Hand-over after the visit to the regional rehabilitation service

The service lends mobility aids to disabled residents and buys by open tender. It wants a self-balancing two-wheel wheelchair, steered by hand, for people who live and work outdoors as much as in. We expect 100 chairs a year. Chairs come back, are wiped down and go to the next rider.

What the tender will ask:
- Riders from 40 to 120 kg, 15 km/h, slopes of 11% both ways, kerbs of 50 mm, 25 km between charges.
- If power or balance control fails, the chair must stand by itself within 1 s, without help from the battery, on the slope too. It must also stand parked with its rider seated.
- Doors of 750 mm. Vehicle lifts take 1,000 mm of length, with the chair standing parked, and 130 kg of empty chair.
- Ground clearance of 80 mm when driving.
- Seat no higher than 620 mm without its cushion, for transfers from a bench.
- Rain and road spray: IP54.
- Sideways transfers as in ISO 7176-8: 914 N on top of an armrest, 15 degrees outward from straight down.
- The clinics keep their own rigid backrests. Each hangs by two flat tongues, 11.8 mm wide, with their tips 393.6 mm apart. It must lift off without tools.
- The service's own workshop changes batteries with hand tools.

Price: we can win at a works cost of about €9,000 a chair, with no more than €15,000 for all tooling.

Our side: we are a sheet-metal and machine shop. The press brake cannot fold a deep U, and large sheets don't fit the tumbler, so their edges are finished by hand. Keep that labour down.

# The design

**What the chair has to survive**

1. **Load cases.** The limits allow 130 kg of chair and 120 kg of rider, so 250 kg or 2,450 N. An 11% slope pulls with 268 N. On a tyre of 236.5 mm radius that is 32 N m per wheel. If the chair falls onto one support, I take 1.2 times the full weight, about 3 kN at the rollers.

**One dry box between the wheels**

2. **A sealed tub carries everything.** Motors, batteries and electronics all need IP54. A tube frame would need a sealed housing and glands for each of them. One tub needs one lid gasket and a few local seals. It is 368 mm long and 398 wide, its floor 110 mm above the ground.

3. **Steel, 4 mm, S355.** The sheet weighs about 22 kg before cut-outs (0.70 m² × 31.4 kg/m²). Aluminium of that thickness would save some 14 kg, but the chair stays under 130 kg without it, so the price decides for steel. As the brake can't fold a deep U, the tub is two L-shaped halves welded at the middle, closed by two side plates.

**Torque without a heavy wheel**

4. **Geared motors, not hub motors.** Balancing needs short peaks far above the slope's 32 N m; I allow 168 N m per wheel. A gearless hub motor would have to make all of that itself. A 48 V servo motor makes 4 N m rated and 11 peak, and two gear stages, 17:60 and 19:86, multiply it by 16.0. After losses the wheel gets 61 and 168 N m. At 15 km/h the motor turns at 2,690 rpm; nearly empty packs still allow an estimated 3,150, which leaves a reserve for balancing.

5. **The gear case sits inside the wheel's dish.** The outer bearing, a 6206, lies only 6 mm inboard of the wheel's middle plane. The weight puts 1,226 × 66/60 = 1,350 N on it and 120 N on the inner 6005; side loads and tooth forces come on top. Wheel and tyre are bought scooter parts. Two dowels per drive carry the torque into the side plate, one in a hole and one in a slot, so the welded plate's hole distance may be half a millimetre out.

**Standing up when the power is gone**

6. **Supports that drop by spring.** Fixed rollers 330 mm from the axle would have to hang 58 mm up to allow 10 degrees of lean, and the chair would fall that far. Motor-driven legs need power just when it fails. So a magnet holds each support up and a tension spring throws it down. The magnet holds 230 N × 32 mm = 7.4 N m against the spring's 2.9.

7. **Two linkages, each with the same drive unit.** The rear leg stows upright in a bay at the tub's rear end and swings out on two parallel links 200 mm long. The front arm is a bell crank under the footboard. The rollers land 322 mm behind and 331 mm ahead of the axle.

8. **A ratchet holds them.** A pawl catches every 7.5 degrees, wherever the floor stops the rollers. The crank shaft is 42CrMo4. For an estimated 275 N m its 17 mm square sees 275,000/(0.208 × 16.95³) = 270 MPa.

9. **The gearmotor only winds back.** Coupled to the crank, it would have to be driven backward through 50:1 during the drop. Instead it turns a separate winder that lifts the pawl, then pushes the crank home. The spring asks at most 4.5 N m on the way; the motor gives 7.

**The rider's weight and the gasket**

10. **Hinges in front, tube dampers behind.** Dampers alone would not guide the seat. Two bushed hinges locate it, and four dampers 277 mm behind them allow 36 mm of travel. A 120 kg rider dropping off a 50 mm kerb brings 59 J; the dampers are rated for 48 J at full stroke, so two rubber buffers come in after about 21 mm. Whether they take the rest has to be worked out.

11. **The lid bears on metal.** The seat stands on the lid. If the foam carried it, the seal would be crushed. The lid therefore rests on washers under its ears and on four steel rests beside the support bays.

**Transfers and the clinic's backrest**

12. **Armrest brackets of 6 mm stainless steel, 152 mm long.** The 914 N splits into 883 N down at 55 mm and 237 N outward at 217 mm, which is 100 N m. At the bend that gives 100,000/(152 × 6²/6) = 110 MPa. The seat pan's 5 mm aluminium wall is the weaker piece, at an estimated 131 MPa.

13. **Open-topped slots for the tongues.** Each clamp has a slot 12 mm wide, with a sprung ring pin. Pull both rings and the back lifts out.

**Shapes without moulds**

14. **Vacuum-formed ABS for rear cover, wheel arches and seat shells.** An injection mould for the rear cover alone could use up the tooling budget. Forming needs only cheap tools, and asks for draft and routed edges. The control panel's housing is printed in PA12; armrests and footboard are routed from oak.

**Electrics**

15. Two 51.8 V, 17 Ah packs feed the servo drives through a breaker and a contactor. Two small lead blocks run the supports and brakes on 24 V. A balance board and a support board are each meant to have a tilt sensor; the boards' components are not drawn. On a stop, or when 24 V fails, the magnets let go, capacitors keep the brakes open for 0.3 s, and the contactor drops after 1 s. The seat's cable plugs into the lid 55 mm from the hinge line, where the seat moves little.

**Making**

- Tub, cheeks, seat pan, front panel: laser cut and bent. Large sheets are brushed flat, before bending.
- Gear cases and covers: milled aluminium, bearing seats and dowel holes in one set-up.
- Gears: hobbed and case hardened. Shafts: turned.
- Ratchets and pawls: milled 42CrMo4, induction hardened.
- Bought: wheels, motors, brakes, encoders, gearmotors, bearings, dampers, packs, drives, joystick.

**Assembly and service**

1. Weld and coat the tub.
2. Build each drive on the bench and bolt it to its side plate.
3. Fit brake chopper, shelf, servo drives and boards.
4. Lower in both support units, complete between their cheeks.
5. Fit breaker, lead blocks and packs; lay the cables; close the lid.
6. Fit covers, footboard, wheels, then the seat.

For a battery change, the cushion comes off, then four hinge screws and one plug free the seat. Six arch screws and four lid screws follow. The lead blocks' straps are screwed from outside, behind the wheels, so for those blocks the wheels come off too.

**Check against the brief**

- 120 kg rider, 11% slope: met by torque; 61 N m rated and 96 N m of brake (6 × 16.0) against 32 per wheel. Downhill on full packs the chair must slow down: 268 N × 4.17 m/s is 1.1 kW, and the brake chopper takes only 200 W for long, enough for 0.75 m/s. Unless the service agrees to that, the resistor must grow.
- 15 km/h: met by motor speed.
- 50 mm kerb: missed from standstill, to be tested with a run-up. From standstill it takes 2,450 × 0.145 = 355 N m; both wheels peak at 336. Stronger motors would only tip the chair back: its mass must first lean 145 mm ahead of the axle, and at 10 degrees that takes a centre of mass 145/sin 10° = 835 mm above it. So it needs a run-up, which the tender doesn't rule out. At 5 km/h the chair brings 0.5 × 250 × 1.39² = 241 J; the knock at the edge leaves (186.5/236.5)² of that, 150 J, and the lift takes 2,450 × 0.05 = 123 J. At peak torque nothing is left for balancing, so when a kerb holds the wheels, the balance board must stop leaning the chair at 250 N m and right it with the other 86; the kerb test must show that 86 are enough. With a 40 kg rider 250 N m would mean 250/1,520 = 164 mm, or about 50 degrees of lean, so the board must also stop at 10 degrees, whichever comes first; neither limit is in the model yet.
- 25 km: to be tested; 1,760 Wh allow 70 Wh/km.
- Standing within 1 s: missed on the slope; on level ground an estimated 0.1 s, to be tested. If balance control fails, the support board must first notice it and release the magnets; that logic has still to be written and timed. With a 40 kg rider the brakes' 812 N against 1,520 N of weight asks for about 240 mm of support ahead, with the centre of mass 450 mm up; there are 331. On the slope the floor falls 11% × 330 = 36 mm at the downhill rollers. A balancing chair also leans uphill, to bring its mass over the tyres' contact, 236.5 × sin 6.3° = 26 mm from the axle; with the light rider that is 26/(450 − 236.5), or 7 degrees, and 331 × sin 7° = 40 mm more. The rollers reach only 22 mm below level behind and 16 ahead, so the chair settles by up to about 10 degrees before it stands. Both supports must reach 36 + 40 = 76 mm. More swing gains 4 mm at most, as crank and rod then lie in line; the linkages need new proportions, and the load on the crank shafts and the drop per tooth, which both grow, have to be worked out.
- Parked with the rider: to be tested; with 3 kN at the rollers the crank shaft's 270 MPa stay under the 430 that 42CrMo4 stands in shear, if quenched and tempered. Ratchet, pawl, crank, rods, links, leg, front arm and rollers need the same sum.
- Width 670 mm of 750, parked length 850 of 1,000, seat 553 of 620: met.
- Ground clearance: met upright, with 106 mm under the stowed front rollers; missed beyond about 4 degrees of forward lean. For 10 degrees on level ground the front rollers, 355 mm ahead of the axle, must stow 36 mm higher (80 + 355 × sin 10° − 106); the footboard rises with them and takes some legroom, and the front panel's lower edge must make way for its brackets. To stand on the slope, these rollers then travel 106 + 36 + 76 = 218 mm instead of 122, so the new front linkage must be laid out for both. At 10 degrees backward the rear plate's edge is 236.5 − 128.5 × cos 10° − 186 × sin 10° = 78 mm up; it must rise by 3.
- Empty mass: 115 kg of 130, met.
- IP54: to be tested.
- Transfer load: not shown. The bracket's 110 MPa, against a yield of 210, hold for a load over its middle, but the armrest's top runs on to some 170 mm behind that. Bracket, screws and the pan's wall must be calculated for a load there, then tested.
- Backrest: lifts off without tools; its fit isn't shown. The slots leave 0.2 mm in width and 0.4 between the tips, so the tolerances of posts and crossbar must be added up, and the clinics asked whether their tongues have holes for the ring pins.
- Batteries with hand tools: met, though the seat must come off, and for the lead blocks the wheels too.
- Works cost and tooling: not costed, which must be done before the tender. Steel tub, bought wheels and formed covers serve it.
- Wiping down: not shown; cushion and backrest are covered in fabric and the oak is bare. They need a coated cover and varnish.

Weak spots: a support can sink by up to a tooth before the pawl bites, about 10 mm at the rear roller. With all its screws in, the footboard has only two heights, 20 mm apart, and it is meant for feet, not for a standing rider. People will step on it all the same, so board, brackets and tub wall must be worked out for 120 kg at the front edge, and strengthened where they fall short. Brushing the large sheets remains handwork.

For the buyer: the model that follows doesn't have the changes to supports, front rollers, rear plate and footboard yet. Supports with their release logic, footboard, armrests and the test of both limits at kerbs hold up its release, because a rider could fall. The higher front rollers and rear plate must be in before the tender.

design.py (build123d, millimetres) builds the pieces and their assembly, and ends with product, the parts list, where each made piece names the folder of its shop programs. Its other words: bodies: what moves as one, the first standing still; joins: how the copies of a body hold; joints: a tree, each at 0 in the pose drawn; stops: copies that meet at the end of a range; loops: pins that close a linkage; couples: gears, screws, belts and cables; followers: pushed along until they touch; rolls: how it runs on the floor; springs: their two ends; cables: drawn only; order: each copy with the way it comes from, and how far; show: about six seconds of the product at work; along: threaded on before the wire is fixed; bends: pressed aside as the other moves; carries: the load of its use; yearly: how many are made in a year; spec: the ratings, loads, sizes and flows of such a product; drives: what moves each axis; tools: tool points with their payload; balances: it walks, flies, swims or balances; tolerances: datums, sizes and fits that matter, by piece. Part 1 of 5:

FILE: design.py
"""Self-balancing two-wheel wheelchair. x forward, y left, z up; the origin lies on the floor under the middle of the axle."""

import functools
import math

from build123d import *


# ---------------------------------------------------------------- sizes: wheels
TYRE_R, TYRE_W, BEAD_R = 236.5, 120, 152.4  # 120/70-12 on an MT 3.50 x 12 rim
AXLE_Z, TRACK = TYRE_R, 550
LIP_R, RIM_W, RIM_BORE_R, WELL_R, TRIM_T = 167, 102, 147, 138, 1.5
TREAD_BLOCKS, TREAD_DEPTH, TREAD_GROOVE = 30, 3, [(-42, 4), (-14, 22), (0, 42), (2, 57)]
TREAD_SIPE, SIDEWALL_RIB = [(7, 24), (23, 48)], (177, 53.5, 1.5)  # the rib: radius, height from the middle plane, half its width
SPOKES, WINDOW_IN, WINDOW_OUT, WINDOW_DRAFT = 15, (72, 10), (123, 21), 3  # a window's two ends: place, radius
STAR_BACK, STAR_HUB, STAR_FACE, STAR_BORE = 7, 23, 41, 32  # three heights from the wheel's middle plane, and the bore's diameter
WHEEL_BOLTS, WHEEL_PCD, WHEEL_SINK = 5, 88, 3

# ---------------------------------------------------------------- sizes: wheel drive, heights outward from the chassis' side
FIRST_M, FIRST_TEETH, SECOND_M, SECOND_TEETH, BACKLASH = 1.5, (17, 60), 1.5, (19, 86), 0.1
MOTOR_DROP = 62  # the motor lies this far under the axle
MOTOR_D, MOTOR_L, MOTOR_SPIGOT, MOTOR_PCD = 110, 100, 60, 75  # face IEC 63 B14
MOTOR_SHAFT, MOTOR_SHAFT_L, MOTOR_FLAT, MOTOR_COLLAR, MOTOR_TAIL = 14, 30, 6, 17, 11  # shaft end IEC 14 x 30, with a flat
BRAKE_D, BRAKE_L, BRAKE_PCD, ENCODER_D, ENCODER_L, ENCODER_PCD = 84, 40, 72, 44, 16, 34
GEAR_COVER_T, CASE_FLANGE, CASE_STEP, CASE_TOP, CASE_LAY_BOSS, CASE_NOSE = 16, 28, 40, 66, 78, 87
CASE_R, CASE_WALL, CASE_RIM, CASE_PCD, GEAR_ROOM, PINION_ROOM = 89, 5, 10, 162, (68, 49, 18), 21
FIRST_Z, SECOND_Z, OUTER_SEAT = (18, 33), (35, 59), 62
WHEEL_BEARING, INNER_BEARING, LAY_BEARING, SEAL = (30, 62, 16), (25, 47, 12), (15, 35, 11), (35, 52, 7)  # 6206, 6005, 6202, all of clearance C3; DIN 3760
WAVE_H, END_CAP = 1.5, (28, 4)  # a wave washer as fitted, 3 when free; the cap that shuts the layshaft's bore
COVER_SHIM, END_FLOAT = (37, 46.8), 0.1  # DIN 988 37 x 47, picked to leave the wheel shaft that float; it takes the wheel's inward thrust
GEAR_SEAT, LAY_SEAT, OUTPUT_HUB, HUB_D, HUB_T, HUB_PILOT = 28, 20, 32, 108, 10, 5
WHEEL_KEY, LAY_KEY = (8, 7, 28, 4), (6, 6, 14, 3.5)  # DIN 6885: width, height, length, depth in the shaft
CLIP_D, CLIP_T, CLIP_GROOVE = 26.6, 1.5, 1.6  # DIN 471 28
PINION_HUB, PINION_FOOT, SET_SCREW_L = 21, 3, 5
PRESS, RING_PRESS, RING_PLAY, SEAT_PRESS, BUSH_PRESS, PLAY, PIN_PLAY, LEAD_IN = 0.03, 0.02, 0.02, 0.01, 0.05, 0.05, 0.08, 0.5
DOWEL_PLAY, DOWEL_SLOT, DOWEL_POSITION = 0.02, 1, 0.03  # the dowels' slip fit; how much longer than wide the side plate's slot is; the zone that holds a dowel hole's axis
PITCH = {3: 0.5, 4: 0.7, 5: 0.8, 6: 1, 8: 1.25}
CLINCH = {4: (5.4, 1.4, 7.9, 2), 5: (6.4, 1.4, 8.7, 2), 6: (8.75, 1.4, 11.1, 4.1), 8: (10.5, 1.4, 12.7, 5.5)}  # self-clinching nuts, type S: hole, shank's length, diameter, height

# ---------------------------------------------------------------- sizes: supports, (x, z) of the rear unit; the front one is turned about z
ROLLER_AT, ROLLER_D, ROLLER_W = (-186, 157), 80, 20
LEG_X, LEG_W, LEG_DEPTH, LEG_T, LEG_TOP, FORK_Z, LEG_HOLE = -195, 30, 35, 4, 441, 203, 6.1
FACE_W, FACE_Z, FACE_T, FACE_SLOT, FACE_SLOTS, FACE_SCREWS, FACE_HOLES = 104, 207, 2, (58, 8), (274, 330, 385), (245, 359), (14, 368)
LEG_PINS, LINK_L, LINK_LEAN, LINK_ROD = [(-174, 335), (-174, 430)], 200, 14, 78
LEVER_T, EYE_R, PIN_D, BUSH_D, END_PLAY = 20, 11, 10, 14, 0.2
CRANK_X, CRANK_L, CRANK_R, CRANK_SWING, ROD_L, ROD_R, ROD_T = -99, 45, 17, 120, 90, 9, 4
CRANK_SQUARE, CRANK_STUB, SHAFT_PLAY, MOTOR_BUSH, PLAIN_BUSH = 17, 12, 0.1, (22, 25, 32, 11.5, 1.5), (16, 18, 24, 12, 1)  # a bush: bore, seat, flange, length, flange's thickness
LANDING = {"rear": 97.5, "front": 90}  # the crank's angle at which the rollers stand on a level floor; the rest of the swing reaches 22 and 16 into a dip
KEEPER_AT, KEEPER_D, KEEPER_T, KEEPER_PAD, MAGNET_D, MAGNET_L, MAGNET_LEAD = 32, 32, 4, 1, 32, 22, 11
STOP_AT, STOP_D, STOP_POST_D, TIE_AT, SWITCH_GAP, SWITCH_L = 29, 30, 14, (-120, 455), 1.2, 30
FRONT_PIVOT, FRONT_PIVOT_R, FRONT_ROLLER = (-80, 152), 22, (-355, 146)
CHEEK_T, CHEEK_Z, CHEEK_FLANGE, CHEEK_SCREW_Y, CHEEK_SCREWS = 3, 130, 53, 41, (235, 330, 425)
FLANGE_GASKET_T, FLANGE_GAP = 0.5, 0.4  # squeezed by a fifth
GEARMOTOR_D, GEARMOTOR_L, GEARMOTOR_SPIGOT, GEARMOTOR_PCD, GEARMOTOR_SHAFT, GEARMOTOR_FLAT = 52, 130, 26, 40, 12, 4.5
SPRING_ARM, SPRING_TURN, SPRING_LEVER_T, SPRING_FLAT, SPRING_Y, SPRING_DROP = 28, 35, 6, 4.5, 46, 188
SPRING_D, SPRING_WIRE, SPRING_COILS, SPRING_FREE, SPRING_TENSION = 20, 2.6, 42, 139, 35  # the free length lies inside the hooks; the initial tension in N; 2.9 N m at the stowed crank, 2.7 at the floor
STUD_D, STUD_NECK, STUD_SLOT = 12, 8, 1.5

# ---------------------------------------------------------------- sizes: the supports' locks, about the crank's axis with the pawl's nose on +y
PAWL_ANGLE = 120  # where that nose lies in the support's own frame
RATCHET_R, RATCHET_Y, RATCHET_T, RATCHET_HORN = 54, 28, 9, 8  # the horn: how many degrees the last tooth is wide
TOOTH_PITCH, TOOTH_DEPTH, TOOTH_LAND, TOOTH_ROOT = 7.5, 6.5, 0.85, 1.6  # pitch and land in degrees
PAWL_PIVOT, PAWL_NOSE, PAWL_PLAY, PAWL_ARCH, PAWL_HEEL, PAWL_BACK, PAWL_LIFT = (40, 54.5), 51.3, 0.3, 10, (50, 39), 65, 6
PAWL_SPRING_D, PAWL_SPRING_WIRE, PAWL_SPRING_COILS, PAWL_SPRING_FREE, POCKET_D, POCKET_DEPTHS = 6, 0.8, 8, 20, 6.2, (3, 6)  # the pockets: in the pawl, in its spring's seat
SEAT_AT, SEAT_SIZE, SEAT_SCREWS, PLATE_T, PLATE_POST = (22, 79.5), (30, 15), 9, 5, (68, 240)
WINDER_R, WINDER_HUB, WINDER_T, WINDER_GAP, WINDER_RAMP, WINDER_END = 55, 14, 8, 0.5, (50.5, 93, 115), 270  # the ramp: its first radius, from, to
WINDER_LEAD, DOG_R, DOG, ARMED_R = 26, 40, (6, 16), 45  # the winder turns so far, lifting the pawl, before its dog can meet the ratchet

# ---------------------------------------------------------------- sizes: chassis
FLOOR_Z, TUB_T, TUB_X, TUB_Y, TUB_TOP, TUB_BEND = 110, 4, 184, 195, 478, 4
SIDE_T, EAR_X, EAR_Y, EAR_RELIEF = 4, 130, 230, (4.2, 13)
FOAM_T, FOAM_GAP, GASKET_EAR, BAY_SEAL, LID_T = 3, 2, 209, (10, 24), 5  # all foam is squeezed by a third
LID_Z = TUB_TOP + FOAM_GAP + LID_T
LID_REST, LID_REST_PLAY = 8, 0.5  # the width of a rest on each side of a bay, which carries the lid so that the rider's weight passes by the gasket
EDGE_BREAK, HAND_CUT = 0.3, 100  # sheets too large to tumble are brushed, which breaks their edges; it is drawn on cuts of that length and more
BAY_Y, BAY_NOTCH_X = 21, 95  # half the width of a support's bay; where the floor's notch ends
SKIRT_T, SKIRT_Z, SKIRT_SLOT = 2, (108, 176), (13, 114, 140)  # the roller's slot: half width, foot, where it widens
SKIRT_SCREW, SKIRT_SMALL = (81, 151), (28, 123)
SHELF_Z, SHELF_T, SHELF_Y, SHELF_NOTCH, SHELF_LIP, SHELF_SCREWS = 242, 3, 184, (47, 60), 30, ((75, 135), 222)
SHELF_WINDOW_AT, SHELF_WINDOW, SHELF_SHIM, PROP_AT = (95, 121), 110, 2, (20, 0)  # the shelf is short by its shims, which are picked to suit the welded tub
PACK_AT, PACK, BLOCK_AT, BLOCK, STRAP_T, STRAP_W = (62, 122), (180, 120, 130), (108, 431), (90, 101, 70), 1.5, 50
SERVO_AT, SERVO, UNIT_FOOT = (-103, -121), (84, 80, 36), 4
CHOPPER_AT, CHOPPER, BREAKER_AT, BREAKER, BREAKER_BOOT, BREAKER_WINDOW = (103, -115), (84, 110, 36), (-88, 425), (64, 57, 48), (24, 46, 16), (60, 44)
CONVERTER_AT, CONVERTER, CONTACTOR_AT, CONTACTOR, FUSE_AT, FUSE = (92, -123), (56, 90, 26), (155, -91), (40, 34, 46), (156, -152), (34, 38, 30)
BOARD_T, BOARD_CORNER, BOARD_LIFT, BALANCE_BOARD, SUPPORT_BOARD, SUPPORT_BOARD_AT = 1.6, 3, 8, (80, 104), (124, 116), (-111, 121)
BALANCE_PLUGS = {"link": (-12, 44), "left servo": (16, 44), "right servo": (-18, -44), "panel": (12, -44), "left lamp": (-32, 24), "right lamp": (-32, -24), "left pack": (33, 14), "right pack": (33, -14), "charging": (33, -27)}
SUPPORT_PLUGS = {"right brake": (-40, -50), "left brake": (-20, -50), "link": (0, -50), "lead blocks": (22, -49), "charger": (42, -49), "rear up": (-55, -36), "rear armed": (-55, -23), "front up": (-55, -10),
                 "front armed": (-55, 3), "buttons": (-55, 19), "contactor": (-55, 34), "rear magnet": (-36, 50), "front magnet": (-22, 50), "rear motor": (4, 49), "front motor": (34, 49)}
SOCKET_AT, VENT_AT, GROMMET_D, PLUG_OUTLET = (80, -90), (-80, 90), 10, (22, 0, 18)

# ---------------------------------------------------------------- sizes: covers
ARCH_T, ARCH_Y, ARCH_Z, ARCH_TOP, ARCH_EDGE = 2, (207, 312), 323, 498, 6
ARCH_TRIM = (250, 30)  # the lower edge rises outward from there, at that angle
ARCH_CONE = [(324, 216), (305, 257), (271, 280), (190, 330)]  # distance from the middle, radius about the axle; 10 clear of the tyre
ARCH_SIDE = [(230, 290), (222, 464), (165, ARCH_TOP)]
ARCH_SCREWS, ARCH_SCREW_Y, ARCH_SPACER = (-75, 0, 75), 219, 11
COVER_T, COVER_X, COVER_DEPTH = 2.4, -231.4, 46
COVER_BROW, COVER_CROWN = (479, 453), (503, 494)  # heights of the face's and the top band's edge, at the middle and at the ends
COVER_KNEE_Z, COVER_TUCK, COVER_EDGE = 300, 6, 3.5
COVER_OUTLINE = [(205, 510), (205, 462, 11), (256, 412, 60), (247, 310, 150), (205, 232, 120), (128, 173, 60)]  # y, z, corner radius
RECESS_MOUTH, RECESS_FLOOR, RECESS_X, RECESS_WINDOW, WINDOW_R = (84, 467), (59, 448), -200, (54, 444), 7  # half width, top
LAMP_AT, LAMP_LEAN, LAMP_PITCH, LAMP_W, LAMP_H, LAMP_SINK, LAMP_LENS = (175, 376), 15, 66, 30, 11, 10, (24, 52)
FRONT_T, FRONT_Y, FRONT_BEND, FRONT_SIDE = 2, 205, 10, [(230, 212), (230, 462), (188, 496)]
FRONT_BUTTONS, FRONT_SOCKET, FRONT_FOOT = [(185, 305), (185, 270)], (-110, 376), (105, 255)  # the buttons lie outboard of the rider's calves

# ---------------------------------------------------------------- sizes: seat
PAN_Z, PAN_T, PAN_Y, PAN_X, PAN_BEND = 548, 5, 200, (-187.5, 198), 7
PAN_WALL = [(616, -85), (657, -180), (562, -221)]  # top and where it ends, the ear's top and where it begins, the ear's foot and end
SEAT_HINGE, HINGE_Y, HINGE_T, HINGE_W, HINGE_FOOT, SEAT_TILT = (135, 515), 150, 3, 44, 30, 7.5
DAMPER_X, DAMPER_Y, DAMPER_D, DAMPER_W, DAMPER_WALL = -142, (100, 165), 63, 35, 7
BUFFER_D, BUFFER_H, BUFFER_Y, BUFFER_STUD = 40, 40, 50, (8, 10)  # the pan meets them early, so they stop the seat before its shells reach the covers
POD_T, POD_Y, POD_LIP = 2, 286, 3
POD_FACE = [(-216, 545), (199, 535), (199, 560), (-72, 560), (-194, 641), (-216, 641)]
POD_DRAFT = [3, 3, 3, 6, 9, 3]  # of the side that begins at each corner
POD_FACET = [(-216, POD_Y, 630), (-216, 240, 545), (-95, POD_Y, 542)]
POD_TABS = [(-140, 628), (-48, 580), (186, 580)]
ARM_Y, ARM_T, ARM_Z, ARM_EDGE = 291, 56, 570, 8
ARM_SCREWS, ARM_ROWS, ARM_PILOT, BRACKET_T, BRACKET_BEND, BRACKET_L, BRACKET_BOLTS = (-2, 52, 106), 13, 24, 6, 9, 152, (42, 598)
ARM_OUTER = [(-33, ARM_Z, 40), (250, ARM_Z, 38), (136, 784, 42), (-137, 784, 34), (-205, 668, 26)]  # x, z, corner radius
ARM_INNER = [(18, 599, 30), (203, 599, 14), (120, 756, 16), (-120, 756, 16), (-154, 700, 16)]
BACK_PIVOT, POST_W, POST_T, POST_Z, POST_Y = (-208, 633), 25, 12, (546, 825), 199
POST_HOLES = [584 + 12 * k for k in range(4)]
CROSSBAR_T, CROSSBAR_H, PLUNGER_Z, PLUNGER_PULL, PLUNGER_HOLE, JOURNAL_D, KNOB = 8, 18, 571, 6, 5.6, 14, (20, 14)
LATCH_BITE, LATCH_BEVEL, RING_BITE = 3, (4.5, 3.4), 5  # how deep the pins go in; the bevel: across, along
CLAMP_Z, CLAMP_X, CLAMP_H, CLAMP_Y, CLAMP_PIN_X = 796, (-276, -191), (44, 58), (181, 209), -258
CLAMP_SLOT, TONGUE_PLAY, SHELL_LIFT = (12, 16), 0.2, 260  # the slot: width, depth
BACK_AT, BACK_LEAN, BACK_R, PAD_FRONT = (-226, 626), 7, 300, -176
SHELL_SIZE, PAD_SIZE, SHELL_T, PAD_T = (330, 312, 80), (352, 390, 122), 3, 36  # width, height, corner radius
PAD_Z, MOUNT_Y, MOUNT_Z, CLAMP_BOLTS = -36, 132, 92, 18
CUSHION_Y, CUSHION_T, BELT_X, BELT_W, BELT_Z = 192, 50, -120, 38, 582
PANEL_Y, PANEL_WALL, PANEL_LID_T, PANEL_INLET = (-232, -188), 3, 2, (200, -212)
PANEL_SIDE = [(72, 617), (238, 617), (238, 644), (180, 644), (92, 656), (58, 640)]
PANEL_BUTTON, STICK_X, PANEL_BOSSES, PANEL_BOLTS = (99, 640), 203, [(76, 627), (130, 624), (178, 624)], ((142, 166), 600)
FOOT_Z, FOOT_T, FOOT_OUTLINE = 196, 22, [(245, 165, 20), (400, 165, 60), (488, 105, 60)]
CARRIER_Y, CARRIER_T, CARRIER_LIP, CARRIER_END, CARRIER_Z, CARRIER_ROWS, FOOT_SCREWS = 90, 4, 34, 420, 122, (135, 155, 175, 195), (300, 335, 370)
FOOT_SINK, BRACKET_SINK, PAN_SINK = 8.2, 10.2, 11.2  # countersinks for wood screws 4 and 5, and ISO 10642 M5

MIN = (Align.CENTER, Align.CENTER, Align.MIN)
MAX = (Align.CENTER, Align.CENTER, Align.MAX)
CUT, COMMON = Mode.SUBTRACT, Mode.INTERSECT
SIDES = (-1, 1)  # right, left
UP, DOWN, AHEAD, ASTERN, LEFT, RIGHT = (0, 0, 1), (0, 0, -1), (1, 0, 0), (-1, 0, 0), (0, 1, 0), (0, -1, 0)
HALF_TURN = [Location(), Rot(0, 0, 180)]  # the chassis is alike at both ends and on both sides


def polar(r, angle, about=(0, 0)):
    return (about[0] + r * math.cos(math.radians(angle)), about[1] + r * math.sin(math.radians(angle)))


def heading(a, b):
    return math.degrees(math.atan2(b[1] - a[1], b[0] - a[0]))


def both(half):
    """An outline from its half on the positive side."""
    return [*half, *((-p[0], *p[1:]) for p in reversed(half))]


def outline(points, radius=0):
    """A face from corners (x, y) or (x, y, corner radius)."""
    turn = sum(a[0] * b[1] - a[1] * b[0] for a, b in zip(points, [*points[1:], points[0]]))
    with BuildSketch() as s:
        Polygon(*(p[:2] for p in (points if turn > 0 else points[::-1])), align=None)
        for p in points:
            if r := p[2] if len(p) > 2 else radius:
                fillet(s.vertices().sort_by_distance((*p[:2], 0))[0], r)
    return s.sketch


def belt(*circles):
    """The face within a band stretched round circles (centre, radius), given counter-clockwise."""
    runs = []
    for (a, ra), (b, rb) in zip(circles, [*circles[1:], circles[0]]):
        out = heading(a, b) - math.degrees(math.acos((ra - rb) / math.dist(a, b)))
        runs.append((polar(ra, out, a), polar(rb, out, b), out))
    with BuildSketch() as s:
        with BuildLine():
            for (c, r), before, run in zip(circles, [runs[-1], *runs], runs):
                ThreePointArc(before[1], polar(r, before[2] + (run[2] - before[2]) % 360 / 2, c), run[0])
                Line(run[0], run[1])
        make_face()
    return s.sketch


def turned(*profile):
    """A solid about z from corners (radius, z)."""
    with BuildPart() as p:
        with BuildSketch(Plane.XZ):
            add(outline(profile))
        revolve(axis=Axis.Z)
    return p.part


def at(point, way=UP):
    """A place whose z axis points along way."""
    return Plane(origin=point, z_dir=way).location


def bore(places, d, depth, point=False, lead=0):
    """Holes that go down the z axis of each place; point: ending in a drill's cone; lead: a chamfer at the mouth."""
    tool = turned((0, 0), *[(d / 2 + lead, 0)] * (lead > 0), (d / 2, -lead), (d / 2, -depth), (0, -depth - (0.3 * d if point else 0)))
    return [(p if isinstance(p, Location) else Location(p)) * tool for p in places]


def blind_taps(places, d, depth):
    """Threads of that depth; the tap drill goes two pitches further."""
    return bore(places, d, depth) + bore(places, d - PITCH[d], depth + 2 * PITCH[d], True)


def pierced(holes, depth=4, point=False):
    """Holes (mouth, way out of the face, diameter) of that depth."""
    return [tool for mouth, way, d in holes for tool in bore([at(mouth, way)], d, depth, point)]


def clinched(holes):
    """The holes for self-clinching nuts, from (mouth on the screw's side, way, thread)."""
    return [(mouth, way, CLINCH[d][0]) for mouth, way, d in holes]


def countersunk(holes, across, depth):
    return [tool for point, way, d in holes for tool in bore([at(point, way)], d, depth, lead=(across - d) / 2)]


def strip(path, t, r):
    """The section of a bent sheet along the corners of its middle line; r: the inner radius."""
    ways = [heading(a, b) for a, b in zip(path, path[1:])]
    left, right = [], []
    for p, before, after in zip(path, [ways[0], *ways], [*ways, ways[-1]]):
        turn = (after - before + 180) % 360 - 180
        reach, radii = t / 2 / math.cos(math.radians(turn / 2)), (0, 0) if not turn else (r, r + t) if turn > 0 else (r + t, r)
        left.append((*polar(reach, before + turn / 2 + 90, p), radii[0]))
        right.append((*polar(reach, before + turn / 2 - 90, p), radii[1]))
    return outline(right + left[::-1])


def cut_edges(part, t):
    """Where the two faces of a sheet meet its outline and its windows."""
    skins = [face for face in part.faces() if 2 * face.area > t * sum(edge.length for edge in face.edges())]
    edges = [edge for face in skins for wire in face.wires() if wire.length > HAND_CUT for edge in wire.edges()]
    return [edge for edge in edges if sum(map(edge.is_same, edges)) == 1]


def mirrored(part):
    with BuildPart() as p:
        add(part)
        mirror(about=Plane.XZ, mode=Mode.REPLACE)
    return p.part


def block(x, y, z):
    return Solid.make_box(x[1] - x[0], y[1] - y[0], z[1] - z[0], Plane((x[0], y[0], z[0])))


# ---------------------------------------------------------------- wheels: z is the axle, pointing outward from the wheel's middle plane
def tyre_body():
    half = TYRE_W / 2
    with BuildPart() as p:
        with BuildSketch(Plane.XZ):
            with BuildLine():
                ThreePointArc((207, -half), (TYRE_R, 0), (207, half))
                for s in SIDES:
                    ThreePointArc((207, s * half), (186, s * (half - 3)), (LIP_R + 1, s * 48))
                    Polyline((LIP_R + 1, s * 48), (LIP_R + 1, s * 44.5), (BEAD_R, s * 44.5), (BEAD_R, s * 35), (202, s * 50), (TYRE_R - 13, s * 14))  # the inside
                Line((TYRE_R - 13, -14), (TYRE_R - 13, 14))
            make_face()
        revolve(axis=Axis.Z)
    return p.part


def make_tyre():
    with BuildPart(mode=Mode.PRIVATE) as groove:
        with BuildSketch(Plane.YZ.offset(190)):
            for line, half in ((TREAD_GROOVE, 1.8), (TREAD_SIPE, 0.9)):
                add(outline([(u + s * half, v - s * 0.45 * half) for s in SIDES for u, v in line[::s]]))
        extrude(amount=50)
        with BuildSketch(Plane.XZ):
            with BuildLine():
                ThreePointArc((207 - TREAD_DEPTH, -TYRE_W / 2 + 1), (TYRE_R - TREAD_DEPTH, 0), (207 - TREAD_DEPTH, TYRE_W / 2 - 1))
                Polyline((207 - TREAD_DEPTH, TYRE_W / 2 - 1), (150, TYRE_W / 2 - 1), (150, -TYRE_W / 2 + 1), (207 - TREAD_DEPTH, -TYRE_W / 2 + 1))
            make_face()
        revolve(axis=Axis.Z, mode=CUT)
    pair, (r, z, half) = [groove.part, Rot(0, 0, 180 / TREAD_BLOCKS) * mirror(groove.part, Plane.XY)], SIDEWALL_RIB
    with BuildPart() as p:
        add(tyre_body())
        add([turned((r - half, s * (z - 3)), (r + half, s * (z - 3)), (r + half, s * (z + 2)), (r - half, s * (z + 0.6))) for s in SIDES])
        add([Rot(0, 0, k * 360 / TREAD_BLOCKS) * g for k in range(TREAD_BLOCKS) for g in pair], mode=CUT)
    return p.part


WHEEL_HOLES = [polar(WHEEL_PCD / 2, k * 360 / WHEEL_BOLTS) for k in range(WHEEL_BOLTS)]


def make_rim():
    """The wheel is cast in one: hub, spokes and rim."""
    w, r = RIM_W / 2, STAR_BORE / 2
    star = [(RIM_BORE_R, 22), (110, STAR_FACE), (r + 3, STAR_FACE), (r, STAR_FACE - 3), (r, STAR_HUB + 0.5), (r + 0.5, STAR_HUB), (106, STAR_HUB), (122, STAR_BACK), (WELL_R, STAR_BACK)]
    inner = [(WELL_R, -22), (RIM_BORE_R, -29), (RIM_BORE_R, 8 - w), (RIM_BORE_R + 3, 1 - w), (LIP_R - 2, -w), (LIP_R, 2 - w), (LIP_R, -44.5), (BEAD_R, -44.5), (BEAD_R, -27), (WELL_R + 4, -20)]
    outer = [(WELL_R + 4, 1), (BEAD_R, 3), (BEAD_R, 44.5), (LIP_R, 44.5), (LIP_R, w - TRIM_T), (RIM_BORE_R, w - TRIM_T)]
    window = extrude(Pos(0, 0, STAR_BACK) * belt(((WINDOW_IN[0], 0), WINDOW_IN[1]), ((WINDOW_OUT[0], 0), WINDOW_OUT[1])), STAR_FACE - STAR_BACK + 1, dir=UP, taper=-WINDOW_DRAFT)
    with BuildPart() as p:
        add(turned(*star, *inner, *outer))
        with PolarLocations(0, SPOKES):
            add(window, mode=CUT)
        with Locations(*((*h, STAR_FACE) for h in WHEEL_HOLES)):
            CounterBoreHole(4.5, 8, WHEEL_SINK)
        with Locations(Rot(0, 0, 180) * Pos(WELL_R + 1, 0, -4) * Rot(0, -90, 0)):  # valve
            Cylinder(4, 18, align=MIN)
    return p.part


def make_trim_ring():
    w = RIM_W / 2
    return turned((RIM_BORE_R - 1, w - TRIM_T), (LIP_R, w - TRIM_T), (LIP_R - 1, w), (RIM_BORE_R, w))


# ---------------------------------------------------------------- covers, drawn where they sit
@functools.cache
def arch_body(wall=0):
    """The right wheel arch as a solid: a cone about the axle, cut flat on top and at both ends."""
    cone = outline([(-ARCH_CONE[0][0], -50), *((-y, r, 45 * (0 < k < 3)) for k, (y, r) in enumerate(ARCH_CONE)), (-ARCH_CONE[-1][0], -50)])
    side = outline(both([(x, z, 25 * (k > 0)) for k, (x, z) in enumerate(ARCH_SIDE)]))
    with BuildPart() as p:
        with BuildSketch(Plane.YZ.shift_origin((0, 0, AXLE_Z))):
            add(cone)
            if wall:
                offset(amount=-wall, kind=Kind.INTERSECTION)
            split(bisect_by=Plane.XZ, keep=Keep.BOTTOM)
        revolve(axis=Axis((0, 0, AXLE_Z), (0, 1, 0)))
        with BuildSketch(Plane.XZ.offset(150)):
            add(side)
            if wall:
                offset(amount=-wall)
        extrude(amount=200, mode=COMMON)
        flats = [edge for face in p.faces() if abs(face.normal_at().Y) < 0.001 and face.center().Z > ARCH_Z for edge in face.edges()]
        coned = [edge for face in p.faces() if face.geom_type in (GeomType.CONE, GeomType.TORUS, GeomType.REVOLUTION) for edge in face.edges()]
        fillet([edge for edge in flats if any(edge.is_same(other) for other in coned)], ARCH_EDGE - wall)
    return p.part


ARCH_HOLES = [((x, -ARCH_SCREW_Y, ARCH_TOP), UP, 5.5) for x in ARCH_SCREWS]


def make_wheel_arch():
    with BuildPart() as p:
        add(arch_body())
        add(arch_body(ARCH_T), mode=CUT)
        add(block((-300, 300), (-ARCH_Y[1], -ARCH_Y[0]), (ARCH_Z, 600)), mode=COMMON)
        split(bisect_by=Plane((0, -ARCH_TRIM[0], ARCH_Z), z_dir=(0, *polar(1, 90 - ARCH_TRIM[1]))))
        add(pierced(ARCH_HOLES), mode=CUT)
    return p.part


def lamp_place(side, x):
    """z points rearward, y up along the lamp."""
    return Plane((x, side * LAMP_AT[0], LAMP_AT[1]), (0, -1, 0), (-1, 0, 0)).location * Rot(0, 0, side * LAMP_LEAN)


LAMP_HOLES = [(lamp_place(s, 0) * Pos(0, e * LAMP_PITCH / 2)).position for s in SIDES for e in SIDES]
COVER_HOLES = [((COVER_X + LAMP_SINK, h.Y, h.Z), ASTERN, 4.5) for h in LAMP_HOLES] + [((COVER_X + LAMP_SINK, s * LAMP_AT[0], LAMP_AT[1]), ASTERN, 8) for s in SIDES]  # the lamps' screws and leads


@functools.cache
def cover_body(wall=0):
    """The rear cover before it is trimmed, as a solid: face, top band, tucked-in foot, the leg's recess and two lamp pockets."""
    face, end = COVER_X + wall, COVER_X + COVER_DEPTH + 6
    with BuildPart() as p:
        for x, (middle, ends), wide in ((COVER_X, COVER_BROW, 280), (end, COVER_CROWN, 290)):
            with BuildSketch(Plane.YZ.offset(x)):
                with BuildLine():
                    ThreePointArc((-wide, ends - 1.15 * wall), (0, middle - 1.15 * wall), (wide, ends - 1.15 * wall))
                    Polyline((wide, ends - 1.15 * wall), (wide, 440 - wide), (-wide, 440 - wide), (-wide, ends - 1.15 * wall))
                make_face()
        loft(ruled=True)
        if wall:
            split(bisect_by=Plane.YZ.offset(face))
        split(bisect_by=Plane((face, 0, COVER_KNEE_Z), z_dir=(1, 0, math.tan(math.radians(COVER_TUCK)))))
        fillet(p.edges().group_by(Axis.X)[0].sort_by(Axis.Z)[-1], 12 - wall)
        for x, (half, top), r, grow in ((COVER_X - 2, RECESS_MOUTH, 46, 1.2 * wall), (RECESS_X + wall, RECESS_FLOOR, 14, 0.55 * wall)):
            with BuildSketch(Plane.YZ.offset(x)):
                add(outline(both([(half + grow, 100), (half + grow, top + grow, r + grow)])))
        loft(ruled=True, mode=CUT)
        fillet([e for e in p.edges(Select.NEW) if e.center().Z > COVER_OUTLINE[-1][1]], COVER_EDGE + 2 - wall)
        for s in SIDES:
            for x, grow in ((COVER_X - 1, 4.5 + 1.05 * wall), (face + LAMP_SINK, 1 + 0.75 * wall)):
                with BuildSketch(lamp_place(s, x)):
                    SlotCenterToCenter(LAMP_PITCH, LAMP_W + 2 * grow, rotation=90)
            loft(ruled=True, mode=CUT)
            fillet(p.edges(Select.NEW), COVER_EDGE - wall)
    return p.part


def cover_outline():
    return outline(both([*COVER_OUTLINE, (RECESS_WINDOW[0], COVER_OUTLINE[-1][1]), (*RECESS_WINDOW, WINDOW_R)]))


def make_rear_cover():
    with BuildPart() as p:
        add(cover_body())
        add(cover_body(COVER_T), mode=CUT)
        with BuildSketch(Plane.YZ.offset(COVER_X + COVER_DEPTH)):
            add(cover_outline())
        extrude(amount=-COVER_DEPTH - 5, mode=COMMON)
        add(pierced(COVER_HOLES), mode=CUT)
    return p.part


def make_tail_lamp():
    with BuildPart() as p:
        with BuildSketch():
            SlotCenterToCenter(LAMP_PITCH, LAMP_W, rotation=90)
        extrude(amount=LAMP_H - 2)
        fillet(p.edges().group_by(Axis.Z)[-1], 2.5)
        with BuildSketch(Plane.XY.offset(LAMP_H - 2)):  # the lens stands between the two screws
            RectangleRounded(*LAMP_LENS, 4)
        extrude(amount=2)
        fillet(p.edges().group_by(Axis.Z)[-1], 1.8)
        with Locations(*((0, e * LAMP_PITCH / 2, LAMP_H) for e in SIDES)):
            CounterBoreHole(2.25, 4.5, 5)
    return p.part


def pod_section(y, wall=0):
    """The corners of the side shell at that distance from the middle."""
    sides = []
    for a, b, draft in zip(POD_FACE, [*POD_FACE[1:], POD_FACE[0]], map(math.radians, POD_DRAFT)):
        n = polar(1, heading(a, b) - 90)
        sides.append((*n, n[0] * a[0] + n[1] * a[1] + (POD_Y - y) * math.tan(draft) - wall / math.cos(draft)))
    return [((c * e - b * f) / (a * e - b * d), (a * f - c * d) / (a * e - b * d)) for (a, b, c), (d, e, f) in zip([sides[-1], *sides], sides)]


@functools.cache
def pod_body(wall=0):
    """The right side shell of the seat as a solid, running on past its flange."""
    with BuildPart() as p:
        for y in (PAN_Y - 6, POD_Y - wall):
            with BuildSketch(Plane.XZ.offset(y)):
                add(outline(pod_section(y, wall)))
        loft(ruled=True)
        a, b, c = (Vector(x, -y, z) for x, y, z in POD_FACET)
        split(bisect_by=Plane(a, z_dir=(c - a).cross(b - a)).offset(wall))
        fillet([e for e in p.edges() if e.center().Y < -PAN_Y and math.dist((e.center().X, e.center().Z), POD_FACE[3]) > 15], 7 - wall)
    return p.part


def pod_outline():
    with BuildSketch() as s:
        add(outline(pod_section(PAN_Y + PAN_T, -POD_LIP), 8))
        with Locations(*((x, z - 10) for x, z in POD_TABS)):
            SlotCenterToCenter(20, 18, rotation=90)
        offset(amount=7)
        offset(amount=-7)  # rounds the inside corners for the router
    return s.sketch


def pod_holes(side):
    return [((x, side * (PAN_Y + PAN_T + POD_T), z), (0, side, 0), 4.5) for x, z in POD_TABS]


def make_right_side_shell():
    with BuildPart() as p:
        with BuildSketch(Plane.XZ.offset(PAN_Y + PAN_T)):
            add(pod_outline())
        extrude(amount=POD_T)
        add(pod_body())
        add(pod_body(POD_T), mode=CUT)
        split(bisect_by=Plane.XZ.offset(PAN_Y + PAN_T))
        add(pierced(pod_holes(-1)), mode=CUT)
    return p.part


def make_left_side_shell():
    return mirrored(make_right_side_shell())


# ---------------------------------------------------------------- armrest and backrest
ARM_PILOTS = [((x, ARM_Z, ARM_T / 2 + e * ARM_ROWS), RIGHT, 3.5) for x in ARM_SCREWS for e in SIDES]


def make_armrest():
    with BuildPart() as p:
        with BuildSketch():
            add(outline(ARM_OUTER))
            add(outline(ARM_INNER), mode=CUT)
        extrude(amount=ARM_T)
        fillet(p.edges().group_by(Axis.Z)[0] + p.edges().group_by(Axis.Z)[-1], ARM_EDGE)
        add(pierced(ARM_PILOTS, ARM_PILOT, True), mode=CUT)
    return p.part


BACK = Pos(BACK_AT[0], 0, BACK_AT[1]) * Rot(0, -BACK_LEAN, 0)


def back_layer(x0, x1, shape):
    """A layer of the backrest, curved in plan, from x0 to x1 ahead of the shell's rear face."""
    with BuildPart() as p:
        with BuildSketch(Plane.XY.offset(-60)):
            with Locations((BACK_R, 0)):
                Circle(BACK_R - x0)
                Circle(BACK_R - x1, mode=CUT)
        extrude(amount=460)
        with BuildSketch(Plane.YZ.offset(-40)):
            add(shape)
        extrude(amount=190, mode=COMMON)
    return p.part


def back_shape(size, z0):
    return outline(both([(size[0] / 2, z0), (size[0] / 2, z0 + size[1])]), size[2])


def make_back_shell():
    with BuildPart() as p:
        add(back_layer(0, SHELL_T, back_shape(SHELL_SIZE, 0)))
        with BuildSketch(Plane.YZ.offset(-10)):
            with Locations(*((s * MOUNT_Y, 200) for s in SIDES)):
                SlotCenterToCenter(130, 5, rotation=90)
            with Locations(*((s * (MOUNT_Y - 22), MOUNT_Z) for s in SIDES)):
                SlotCenterToCenter(44, 6)
        extrude(amount=80, mode=CUT)
    return p.part


def make_back_pad():
    with BuildPart() as p:
        add(back_layer(SHELL_T, SHELL_T + PAD_T, back_shape(PAD_SIZE, PAD_Z)))
        faces = p.faces().sort_by(SortBy.AREA)[-2:]
        fillet([e for f in faces for e in f.edges()], 12)
        split(bisect_by=Plane(BACK.inverse() * Plane.YZ.offset(PAD_FRONT).location), keep=Keep.BOTTOM)
    return p.part


def make_back_flap():
    """The cover's tail: it comes over the top of the pad and hangs down the shell, with a piped edge, a grip pocket and a sewn-on patch."""
    top = PAD_Z + PAD_SIZE[1]
    piped = lambda less: outline(both([(60 - less, 128 + less, 12 - less), (58 - less, 200), (72 - less, top - 50), (72 - less, top + 4 + less)]))
    with BuildPart() as p:
        add(back_layer(-12, 0, piped(0)))
        add(back_layer(-13, -10, piped(5)), mode=CUT)
        add(back_layer(-18, -9, outline(both([(46, top - 76, 24), (54, top + 4)]))))
        add(back_layer(-11.5, -9, outline(both([(30, 152), (30, 180)]), 3)))
        add(back_layer(-1, SHELL_T, outline(both([(72, top - 41), (72, top + 4)]))))
        add(back_layer(0, SHELL_T + 24, outline(both([(72, top), (72, top + 4)]))))
        add([back_layer(2, SHELL_T + 24, outline([(s * 46, top + 3), (s * 52, top + 3), (s * 52, top + 6), (s * 46, top + 6)])) for s in SIDES])  # the pocket's two straps
        with BuildSketch(Plane.XZ):
            add(outline([(-22, top - 110), (-17, top - 12, 34), (0, top + 5), (-22, top + 5)]))
        revolve(axis=Axis((BACK_R, 0, 0), UP), mode=CUT)
        add(back_layer(-4, 0, outline(both([(100, -24, 22), (92, 10), (58, 90), (54, 140)]))))
    return p.part


def make_right_back_mount():
    """Drawn where it sits: a braced web, bolted to the shell's slots, with the flat tongue that drops into the clamp; its lead-in pushes the ring pin back."""
    half, deep, high, inner = (CLAMP_SLOT[0] - TONGUE_PLAY) / 2, CLAMP_SLOT[1], CLAMP_H[0] / 2, CLAMP_Y[0] - TONGUE_PLAY
    with BuildPart() as p:
        with BuildSketch(Plane.XZ.offset(MOUNT_Y + 4)):
            add(outline([(CLAMP_PIN_X - 14, CLAMP_Z + 12, 8), (CLAMP_PIN_X - 14, CLAMP_Z - 12, 8), (-205, 700), (-195, 700), (-213, 836), (-229, 833)]))
            add(outline([(-250, 780), (-219, 733), (-225, 780)], 3), mode=CUT)
        extrude(amount=6)
        for y, z in ((MOUNT_Y, 208), (MOUNT_Y - 8, MOUNT_Z)):
            with Locations(BACK * Pos(BACK_R, 0, z) * Rot(0, 0, math.degrees(math.asin(y / BACK_R))) * at((-BACK_R, 0, 0), ASTERN)):
                Cylinder(11, 5, align=MIN)
                add(Pos(0, 0, 5) * nut(3, 11, 5))
        with Locations(BACK * Pos(BACK_R, 0, 150)):
            Cylinder(BACK_R, 400, mode=CUT)
        with Locations(at((CLAMP_PIN_X, -MOUNT_Y - 6, CLAMP_Z), (0, -1, 0))):
            Cylinder(13, inner - MOUNT_Y - 6, align=MIN)
        with BuildSketch(Plane.XZ.offset(inner).shift_origin((CLAMP_PIN_X, -inner, CLAMP_Z))):
            add(outline([(-half, high), (-half, 10 - high), (0, -high), (half - 1, -high), (half, 3 - high), (half, high)]))
        extrude(amount=deep)
        add(block((CLAMP_PIN_X - half, CLAMP_PIN_X + half), (4 - CLAMP_Y[1], -inner), (CLAMP_Z + high, CLAMP_Z + high + 5)))
        add(bore([at((CLAMP_PIN_X - half, -CLAMP_Y[0] - deep / 2, CLAMP_Z), ASTERN)], 5.3, RING_BITE + 1), mode=CUT)
    return p.part


def make_left_back_mount():
    return mirrored(make_right_back_mount())


# ---------------------------------------------------------------- standard parts: a screw bears on z = 0 and points down
def screw(d, length, head, socket):
    top, tip = max(z for _, z in head), min(0.12 * d, 0.6)
    with BuildPart() as p:
        add(turned((0, -length), (d / 2 - tip, -length), (d / 2, tip - length), *head, (0, top)))
        with BuildSketch(Plane.XY.offset(top)):
            RegularPolygon(socket / 2, 6, major_radius=False)
        extrude(amount=-0.33 * d if head[0][1] == 0 and top < d else -0.5 * d, mode=CUT)
    return p.part


def cap_screw(d, length):  # ISO 4762
    r = {3: 5.5, 4: 7, 5: 8.5, 6: 10, 8: 13}[d] / 2
    return screw(d, length, [(d / 2, 0), (r, 0), (r, 0.9 * d), (r - 0.08 * d, d)], {3: 2.5, 4: 3, 5: 4, 6: 5, 8: 6}[d])


def button_screw(d, length):  # ISO 7380
    r, h = {3: 5.7, 4: 7.6, 5: 9.5, 6: 10.5, 8: 14}[d] / 2, 0.55 * d
    return screw(d, length, [(d / 2, 0), (r, 0), (r, 0.15 * h), (0.9 * r, 0.4 * h), (0.7 * r, 0.75 * h), (0.45 * r, h)], {3: 2, 4: 2.5, 5: 3, 6: 4, 8: 5}[d])


def flat_screw(d, length):  # ISO 10642
    return screw(d, length, [(d / 2, -0.62 * d), (1.12 * d, 0)], {4: 2.5, 5: 3}[d])


def wood_screw(d, length):
    return turned((0, -length), (0.04 * d, -length), (d / 2, 1.2 * d - length), (d / 2, -d / 2), (d, 0), (0, 0))


def tapping_screw():
    return turned((0, -9.5), (0.3, -9.5), (1.45, -7.2), (1.45, 0), (2.75, 0), (2.75, 1.4), (1.8, 2.4), (0, 2.4))


def set_screw(d, length):  # ISO 4026
    return screw(d, length, [(d / 2, 0)], d / 2)


def tube(inside, outside, z0, z1, edge=0):
    r, big = inside / 2, outside / 2
    return turned((r, z0), *([(big - edge, z0), (big, z0 + edge), (big, z1 - edge), (big - edge, z1)] if edge else [(big, z0), (big, z1)]), (r, z1))


def nut(d, across, h):
    with BuildPart() as p:
        with BuildSketch():
            RegularPolygon(across / 2, 6, major_radius=False)
            Circle(d / 2, mode=CUT)
        extrude(amount=h)
    return p.part


def lock_nut(d, across, h, top):  # ISO 7040
    with BuildPart() as p:
        add([nut(d, across, h), turned((d / 2, h), (0.47 * across, h), (0.4 * across, top), (d / 2, top))])
    return p.part


def clinch_nut(d):
    hole, shank, across, h = CLINCH[d]
    return turned((d / 2, -shank), (hole / 2 + 0.02, -shank), (hole / 2 + 0.02, 0), (across / 2, 0), (across / 2, h), (d / 2, h))


def bearing_ring(size, outer):
    d, big, w = size
    r = (d + 0.32 * (big - d)) / 2
    if outer:
        return turned((r + 0.3, 0), (big / 2 - 0.3, 0), (big / 2, 0.3), (big / 2, w - 0.3), (big / 2 - 0.3, w), (r + 0.3, w), (r + 0.3, w / 2 + 2), (r - 0.7, w / 2 + 2), (r - 0.7, w / 2 - 2), (r + 0.3, w / 2 - 2))
    return turned((d / 2, 0), (r, 0), (r, w / 2 - 2.1), (r - 1, w / 2 - 2.1), (r - 1, w / 2 + 2.1), (r, w / 2 + 2.1), (r, w), (d / 2, w))


def key_seat(size, shaft, z):
    """A DIN 6885 key as it lies in the +x side of a shaft, its middle at z."""
    w, h, length, deep = size
    with BuildPart() as p:
        with BuildSketch(Plane.YZ.offset(shaft / 2 - deep)):
            with Locations((0, z)):
                SlotOverall(length, w, rotation=90)
        extrude(amount=h)
    return p.part


def keyway_top(size, shaft):
    return shaft / 2 + size[1] - size[3] + 0.3


def keyway(size, shaft):
    with BuildSketch() as s:
        Rectangle(keyway_top(size, shaft), size[0], align=(Align.MIN, Align.CENTER))
    return s.sketch


def make_standoff(length):
    with BuildPart() as p:
        with BuildSketch():
            RegularPolygon(3.5, 6, major_radius=False)
        extrude(amount=length)
        Cylinder(2, 6, align=MAX)
        add(bore([(0, 0, length)], 4, 12), mode=CUT)
    return p.part


def make_grommet(cable, wall):
    r = GROMMET_D / 2
    return turned((cable / 2, -wall - 2), (r - 0.5, -wall - 2), (r + 0.8, -wall), (r, -wall), (r, 0), (r + 1.5, 0), (r + 1.5, 1.5), (cable / 2, 1.5))


def make_vent():
    with BuildPart() as p:
        add([tube(0, 12, -LID_T - 1, 0), nut(10, 17, 5), tube(0, 15, 0, 8)])
    return p.part


def make_panel_socket():
    """It goes through the lid from below, with its lead and the board's plug already on it."""
    return turned((0, -12), (5, -12), (5, -4), (8.5, -4), (8.5, 0), (6, 0), (6, LID_T + 11), (0, LID_T + 11))


def make_panel_plug():
    with BuildPart() as p:
        add(turned((6, 0), (7.5, 0), (7.5, 10), (6.5, 10), (6.5, PLUG_OUTLET[2] + 6), (0, PLUG_OUTLET[2] + 6), (0, 7.5), (6, 7.5)))
        with Locations(at(PLUG_OUTLET, AHEAD)):
            Cylinder(5, PLUG_OUTLET[0], align=MAX)
    return p.part


def flanged_bush(size):
    """The flange's underside lies on z = 0."""
    d, seat, flange, length, t = size
    return turned((d / 2, t - length), (seat / 2 + 0.01, t - length), (seat / 2 + 0.01, 0), (flange / 2, 0), (flange / 2, t), (d / 2, t))


def wave_washer(bearing):
    return tube(RELIEF[bearing], bearing[1] - 0.5, -WAVE_H, 0)


# ---------------------------------------------------------------- wheel drive: z is the axle, outward from the chassis' side
FIRST_SPAN, SECOND_SPAN = FIRST_M * sum(FIRST_TEETH) / 2, SECOND_M * sum(SECOND_TEETH) / 2
FIRST_RATIO, SECOND_RATIO = FIRST_TEETH[1] / FIRST_TEETH[0], SECOND_TEETH[1] / SECOND_TEETH[0]
AXLE, MOTOR_AT = (0, 0), (0, -MOTOR_DROP)
LAY_ANGLE = 270 - math.degrees(math.acos((SECOND_SPAN**2 + MOTOR_DROP**2 - FIRST_SPAN**2) / (2 * SECOND_SPAN * MOTOR_DROP)))
LAY_AT = polar(SECOND_SPAN, LAY_ANGLE)
WHEEL_TURN = LAY_ANGLE % (360 / SECOND_TEETH[1]) - 360 / SECOND_TEETH[1]
ROTOR_TURN = heading(LAY_AT, MOTOR_AT) + (heading(LAY_AT, MOTOR_AT) - LAY_ANGLE) * FIRST_RATIO
SIDE_Y = TUB_Y + SIDE_T
WHEEL_PLANE = TRACK / 2 - SIDE_Y
HUB_FACE = WHEEL_PLANE + STAR_HUB
CASE_EARS = [(-106, -12), (-8, -104)]
CASE_SCREWS = [CASE_EARS[1], *(polar(CASE_PCD / 2, a) for a in (-10, 50, 110, 161))]
CASE_DOWELS = [polar(CASE_PCD / 2, a) for a in (5, 147)]
DRIVE_SCREWS = [CASE_EARS[0], *(polar(CASE_PCD / 2, a) for a in (-33, 22, 80, 134))]  # from outside, through case and cover
FOOT_EARS = [(-88, -110), (52, -106)]  # two more, through the cover alone, low on either side of the motor
MOTOR_SCREWS = [polar(MOTOR_PCD / 2, 45 + 90 * k, MOTOR_AT) for k in range(4)]
BRAKE_SCREWS = [polar(BRAKE_PCD / 2, 90 + 120 * k) for k in range(3)]
ENCODER_SCREWS = [polar(ENCODER_PCD / 2, a) for a in (0, 180)]
MOTOR_PLUG, MOTOR_SINK, DOWEL = polar(48.5, 140), 6, (6, CASE_FLANGE + SIDE_T)  # ISO 2338 m6: pressed into the cover, sliding in case and side plate
RELIEF = {WHEEL_BEARING: 46, LAY_BEARING: END_CAP[0]}  # a shoulder touches the outer ring only


def gear_outline(m, teeth):
    """Involute teeth of 20 degrees, one of them on +x."""
    r = m * teeth / 2
    base, root, tip = r * math.cos(math.radians(20)), r - 1.25 * m, r + m
    roll = lambda at_r: math.degrees(math.tan(a := math.acos(min(base / at_r, 1))) - a)
    half = lambda at_r: math.degrees((math.pi * m / 2 - BACKLASH) / (2 * r)) + roll(r) - roll(at_r)
    start = max(base, root + 0.3 * m)
    flank = [(at_r, half(at_r)) for at_r in (start, (start + tip) / 2, tip)]
    foot = [(root, half(start) + math.degrees(0.25 * m / root)), (root + 0.25 * m, half(start) + math.degrees(0.03 * m / root))]
    edges = []
    for k in range(teeth):
        up, down = ([polar(at_r, k * 360 / teeth + s * a) for at_r, a in foot + flank] for s in SIDES)
        for side in (up, down):
            edges += [Edge.make_line(*side[:2]), Edge.make_line(*side[1:3]), Edge.make_three_point_arc(*side[2:])]
        edges += [Edge.make_line(up[-1], down[-1]), Edge.make_line(down[0], polar(root, (k + 1) * 360 / teeth - foot[0][1]))]
    return Face(Wire(edges))


def gear_cover_outline():
    return belt((AXLE, CASE_R), (CASE_EARS[0], CASE_RIM), (LAY_AT, GEAR_ROOM[1] + CASE_WALL + 1), (FOOT_EARS[0], CASE_RIM), (MOTOR_AT, MOTOR_D / 2 + 7), (FOOT_EARS[1], CASE_RIM))

def first_room(wall=0):
    return belt(*((place, r + wall) for place, r in zip((AXLE, LAY_AT, MOTOR_AT), GEAR_ROOM)))


def case_tiers():
    """The gear case from outside: outline and height of each tier."""
    big = (AXLE, GEAR_ROOM[0] + CASE_WALL)
    flange = belt((AXLE, CASE_R), (CASE_EARS[0], CASE_RIM), (LAY_AT, GEAR_ROOM[1] + CASE_WALL + 1), (CASE_EARS[1], CASE_RIM))
    return [(flange, CASE_FLANGE), (first_room(CASE_WALL), CASE_STEP), (belt(big, (LAY_AT, PINION_ROOM + CASE_WALL)), CASE_TOP),
            (belt((AXLE, 38), (LAY_AT, 23)), CASE_LAY_BOSS), (Face(Wire.make_circle(36)), CASE_NOSE)]


def case_rooms():
    return [(first_room(), CASE_STEP - CASE_WALL), (belt((AXLE, GEAR_ROOM[0]), (LAY_AT, PINION_ROOM)), OUTER_SEAT)]


def make_gear_cover():
    with BuildPart() as p:
        extrude(gear_cover_outline(), GEAR_COVER_T, dir=UP)
        for place, size in ((AXLE, INNER_BEARING), (LAY_AT, LAY_BEARING)):  # both outer rings slide here: the wheel shaft's onto a shim, the layshaft's onto a wave washer
            add(bore([(*place, GEAR_COVER_T)], size[1] + RING_PLAY, size[2] + WAVE_H, lead=LEAD_IN), mode=CUT)
        with Locations(*((*h, GEAR_COVER_T) for h in MOTOR_SCREWS)):
            CounterBoreHole(2.75, 5, MOTOR_SINK)
        for holes, d in (([MOTOR_AT], MOTOR_SPIGOT), (CASE_SCREWS, 6), (DRIVE_SCREWS + FOOT_EARS, 9), (CASE_DOWELS, DOWEL[0])):
            add(bore([(*h, GEAR_COVER_T) for h in holes], d, GEAR_COVER_T), mode=CUT)
    return p.part


def make_gear_case():
    with BuildPart() as p:
        for shape, top in case_tiers():
            extrude(Pos(0, 0, GEAR_COVER_T) * shape, top - GEAR_COVER_T, dir=UP)
        for shape, top in case_rooms():
            extrude(shape, top, dir=UP, mode=CUT)
        for place, size in ((AXLE, WHEEL_BEARING), (LAY_AT, LAY_BEARING)):  # both seats are open, so a sleeve backs the inner ring while its shaft is pressed in
            seat = [at((*place, OUTER_SEAT), DOWN)]
            add(bore(seat, size[1] - RING_PRESS, size[2], lead=LEAD_IN) + bore(seat, RELIEF[size], CASE_NOSE), mode=CUT)
        add(bore([(*LAY_AT, CASE_LAY_BOSS)], END_CAP[0], END_CAP[1], lead=LEAD_IN), mode=CUT)
        add(bore([(*AXLE, CASE_NOSE)], SEAL[1], SEAL[2], lead=LEAD_IN), mode=CUT)
        for holes, d in ((CASE_SCREWS, 6.6), (DRIVE_SCREWS, 9), (CASE_DOWELS, DOWEL[0] + DOWEL_PLAY)):
            add(bore([(*h, CASE_FLANGE) for h in holes], d, CASE_FLANGE), mode=CUT)
    return p.part


def stepped(steps, edge=LEAD_IN):
    """The outline (radius, z) of a shaft from its steps (diameter, from, to), with a lead-in at each outer corner."""
    points = []
    for before, (d, z0, z1), after in zip([(0,), *steps], steps, [*steps[1:], (0,)]):
        points += [(d / 2 - edge, z0), (d / 2, z0 + edge)] if before[0] < d else [(d / 2, z0)]
        points += [(d / 2, z1 - edge), (d / 2 - edge, z1)] if after[0] < d else [(d / 2, z1)]
    return points


def shaft(steps, inside=0):
    return turned((inside / 2, steps[0][1]), *stepped(steps), (inside / 2, steps[-1][2]))


SEAL_Z = OUTER_SEAT + WHEEL_BEARING[2]
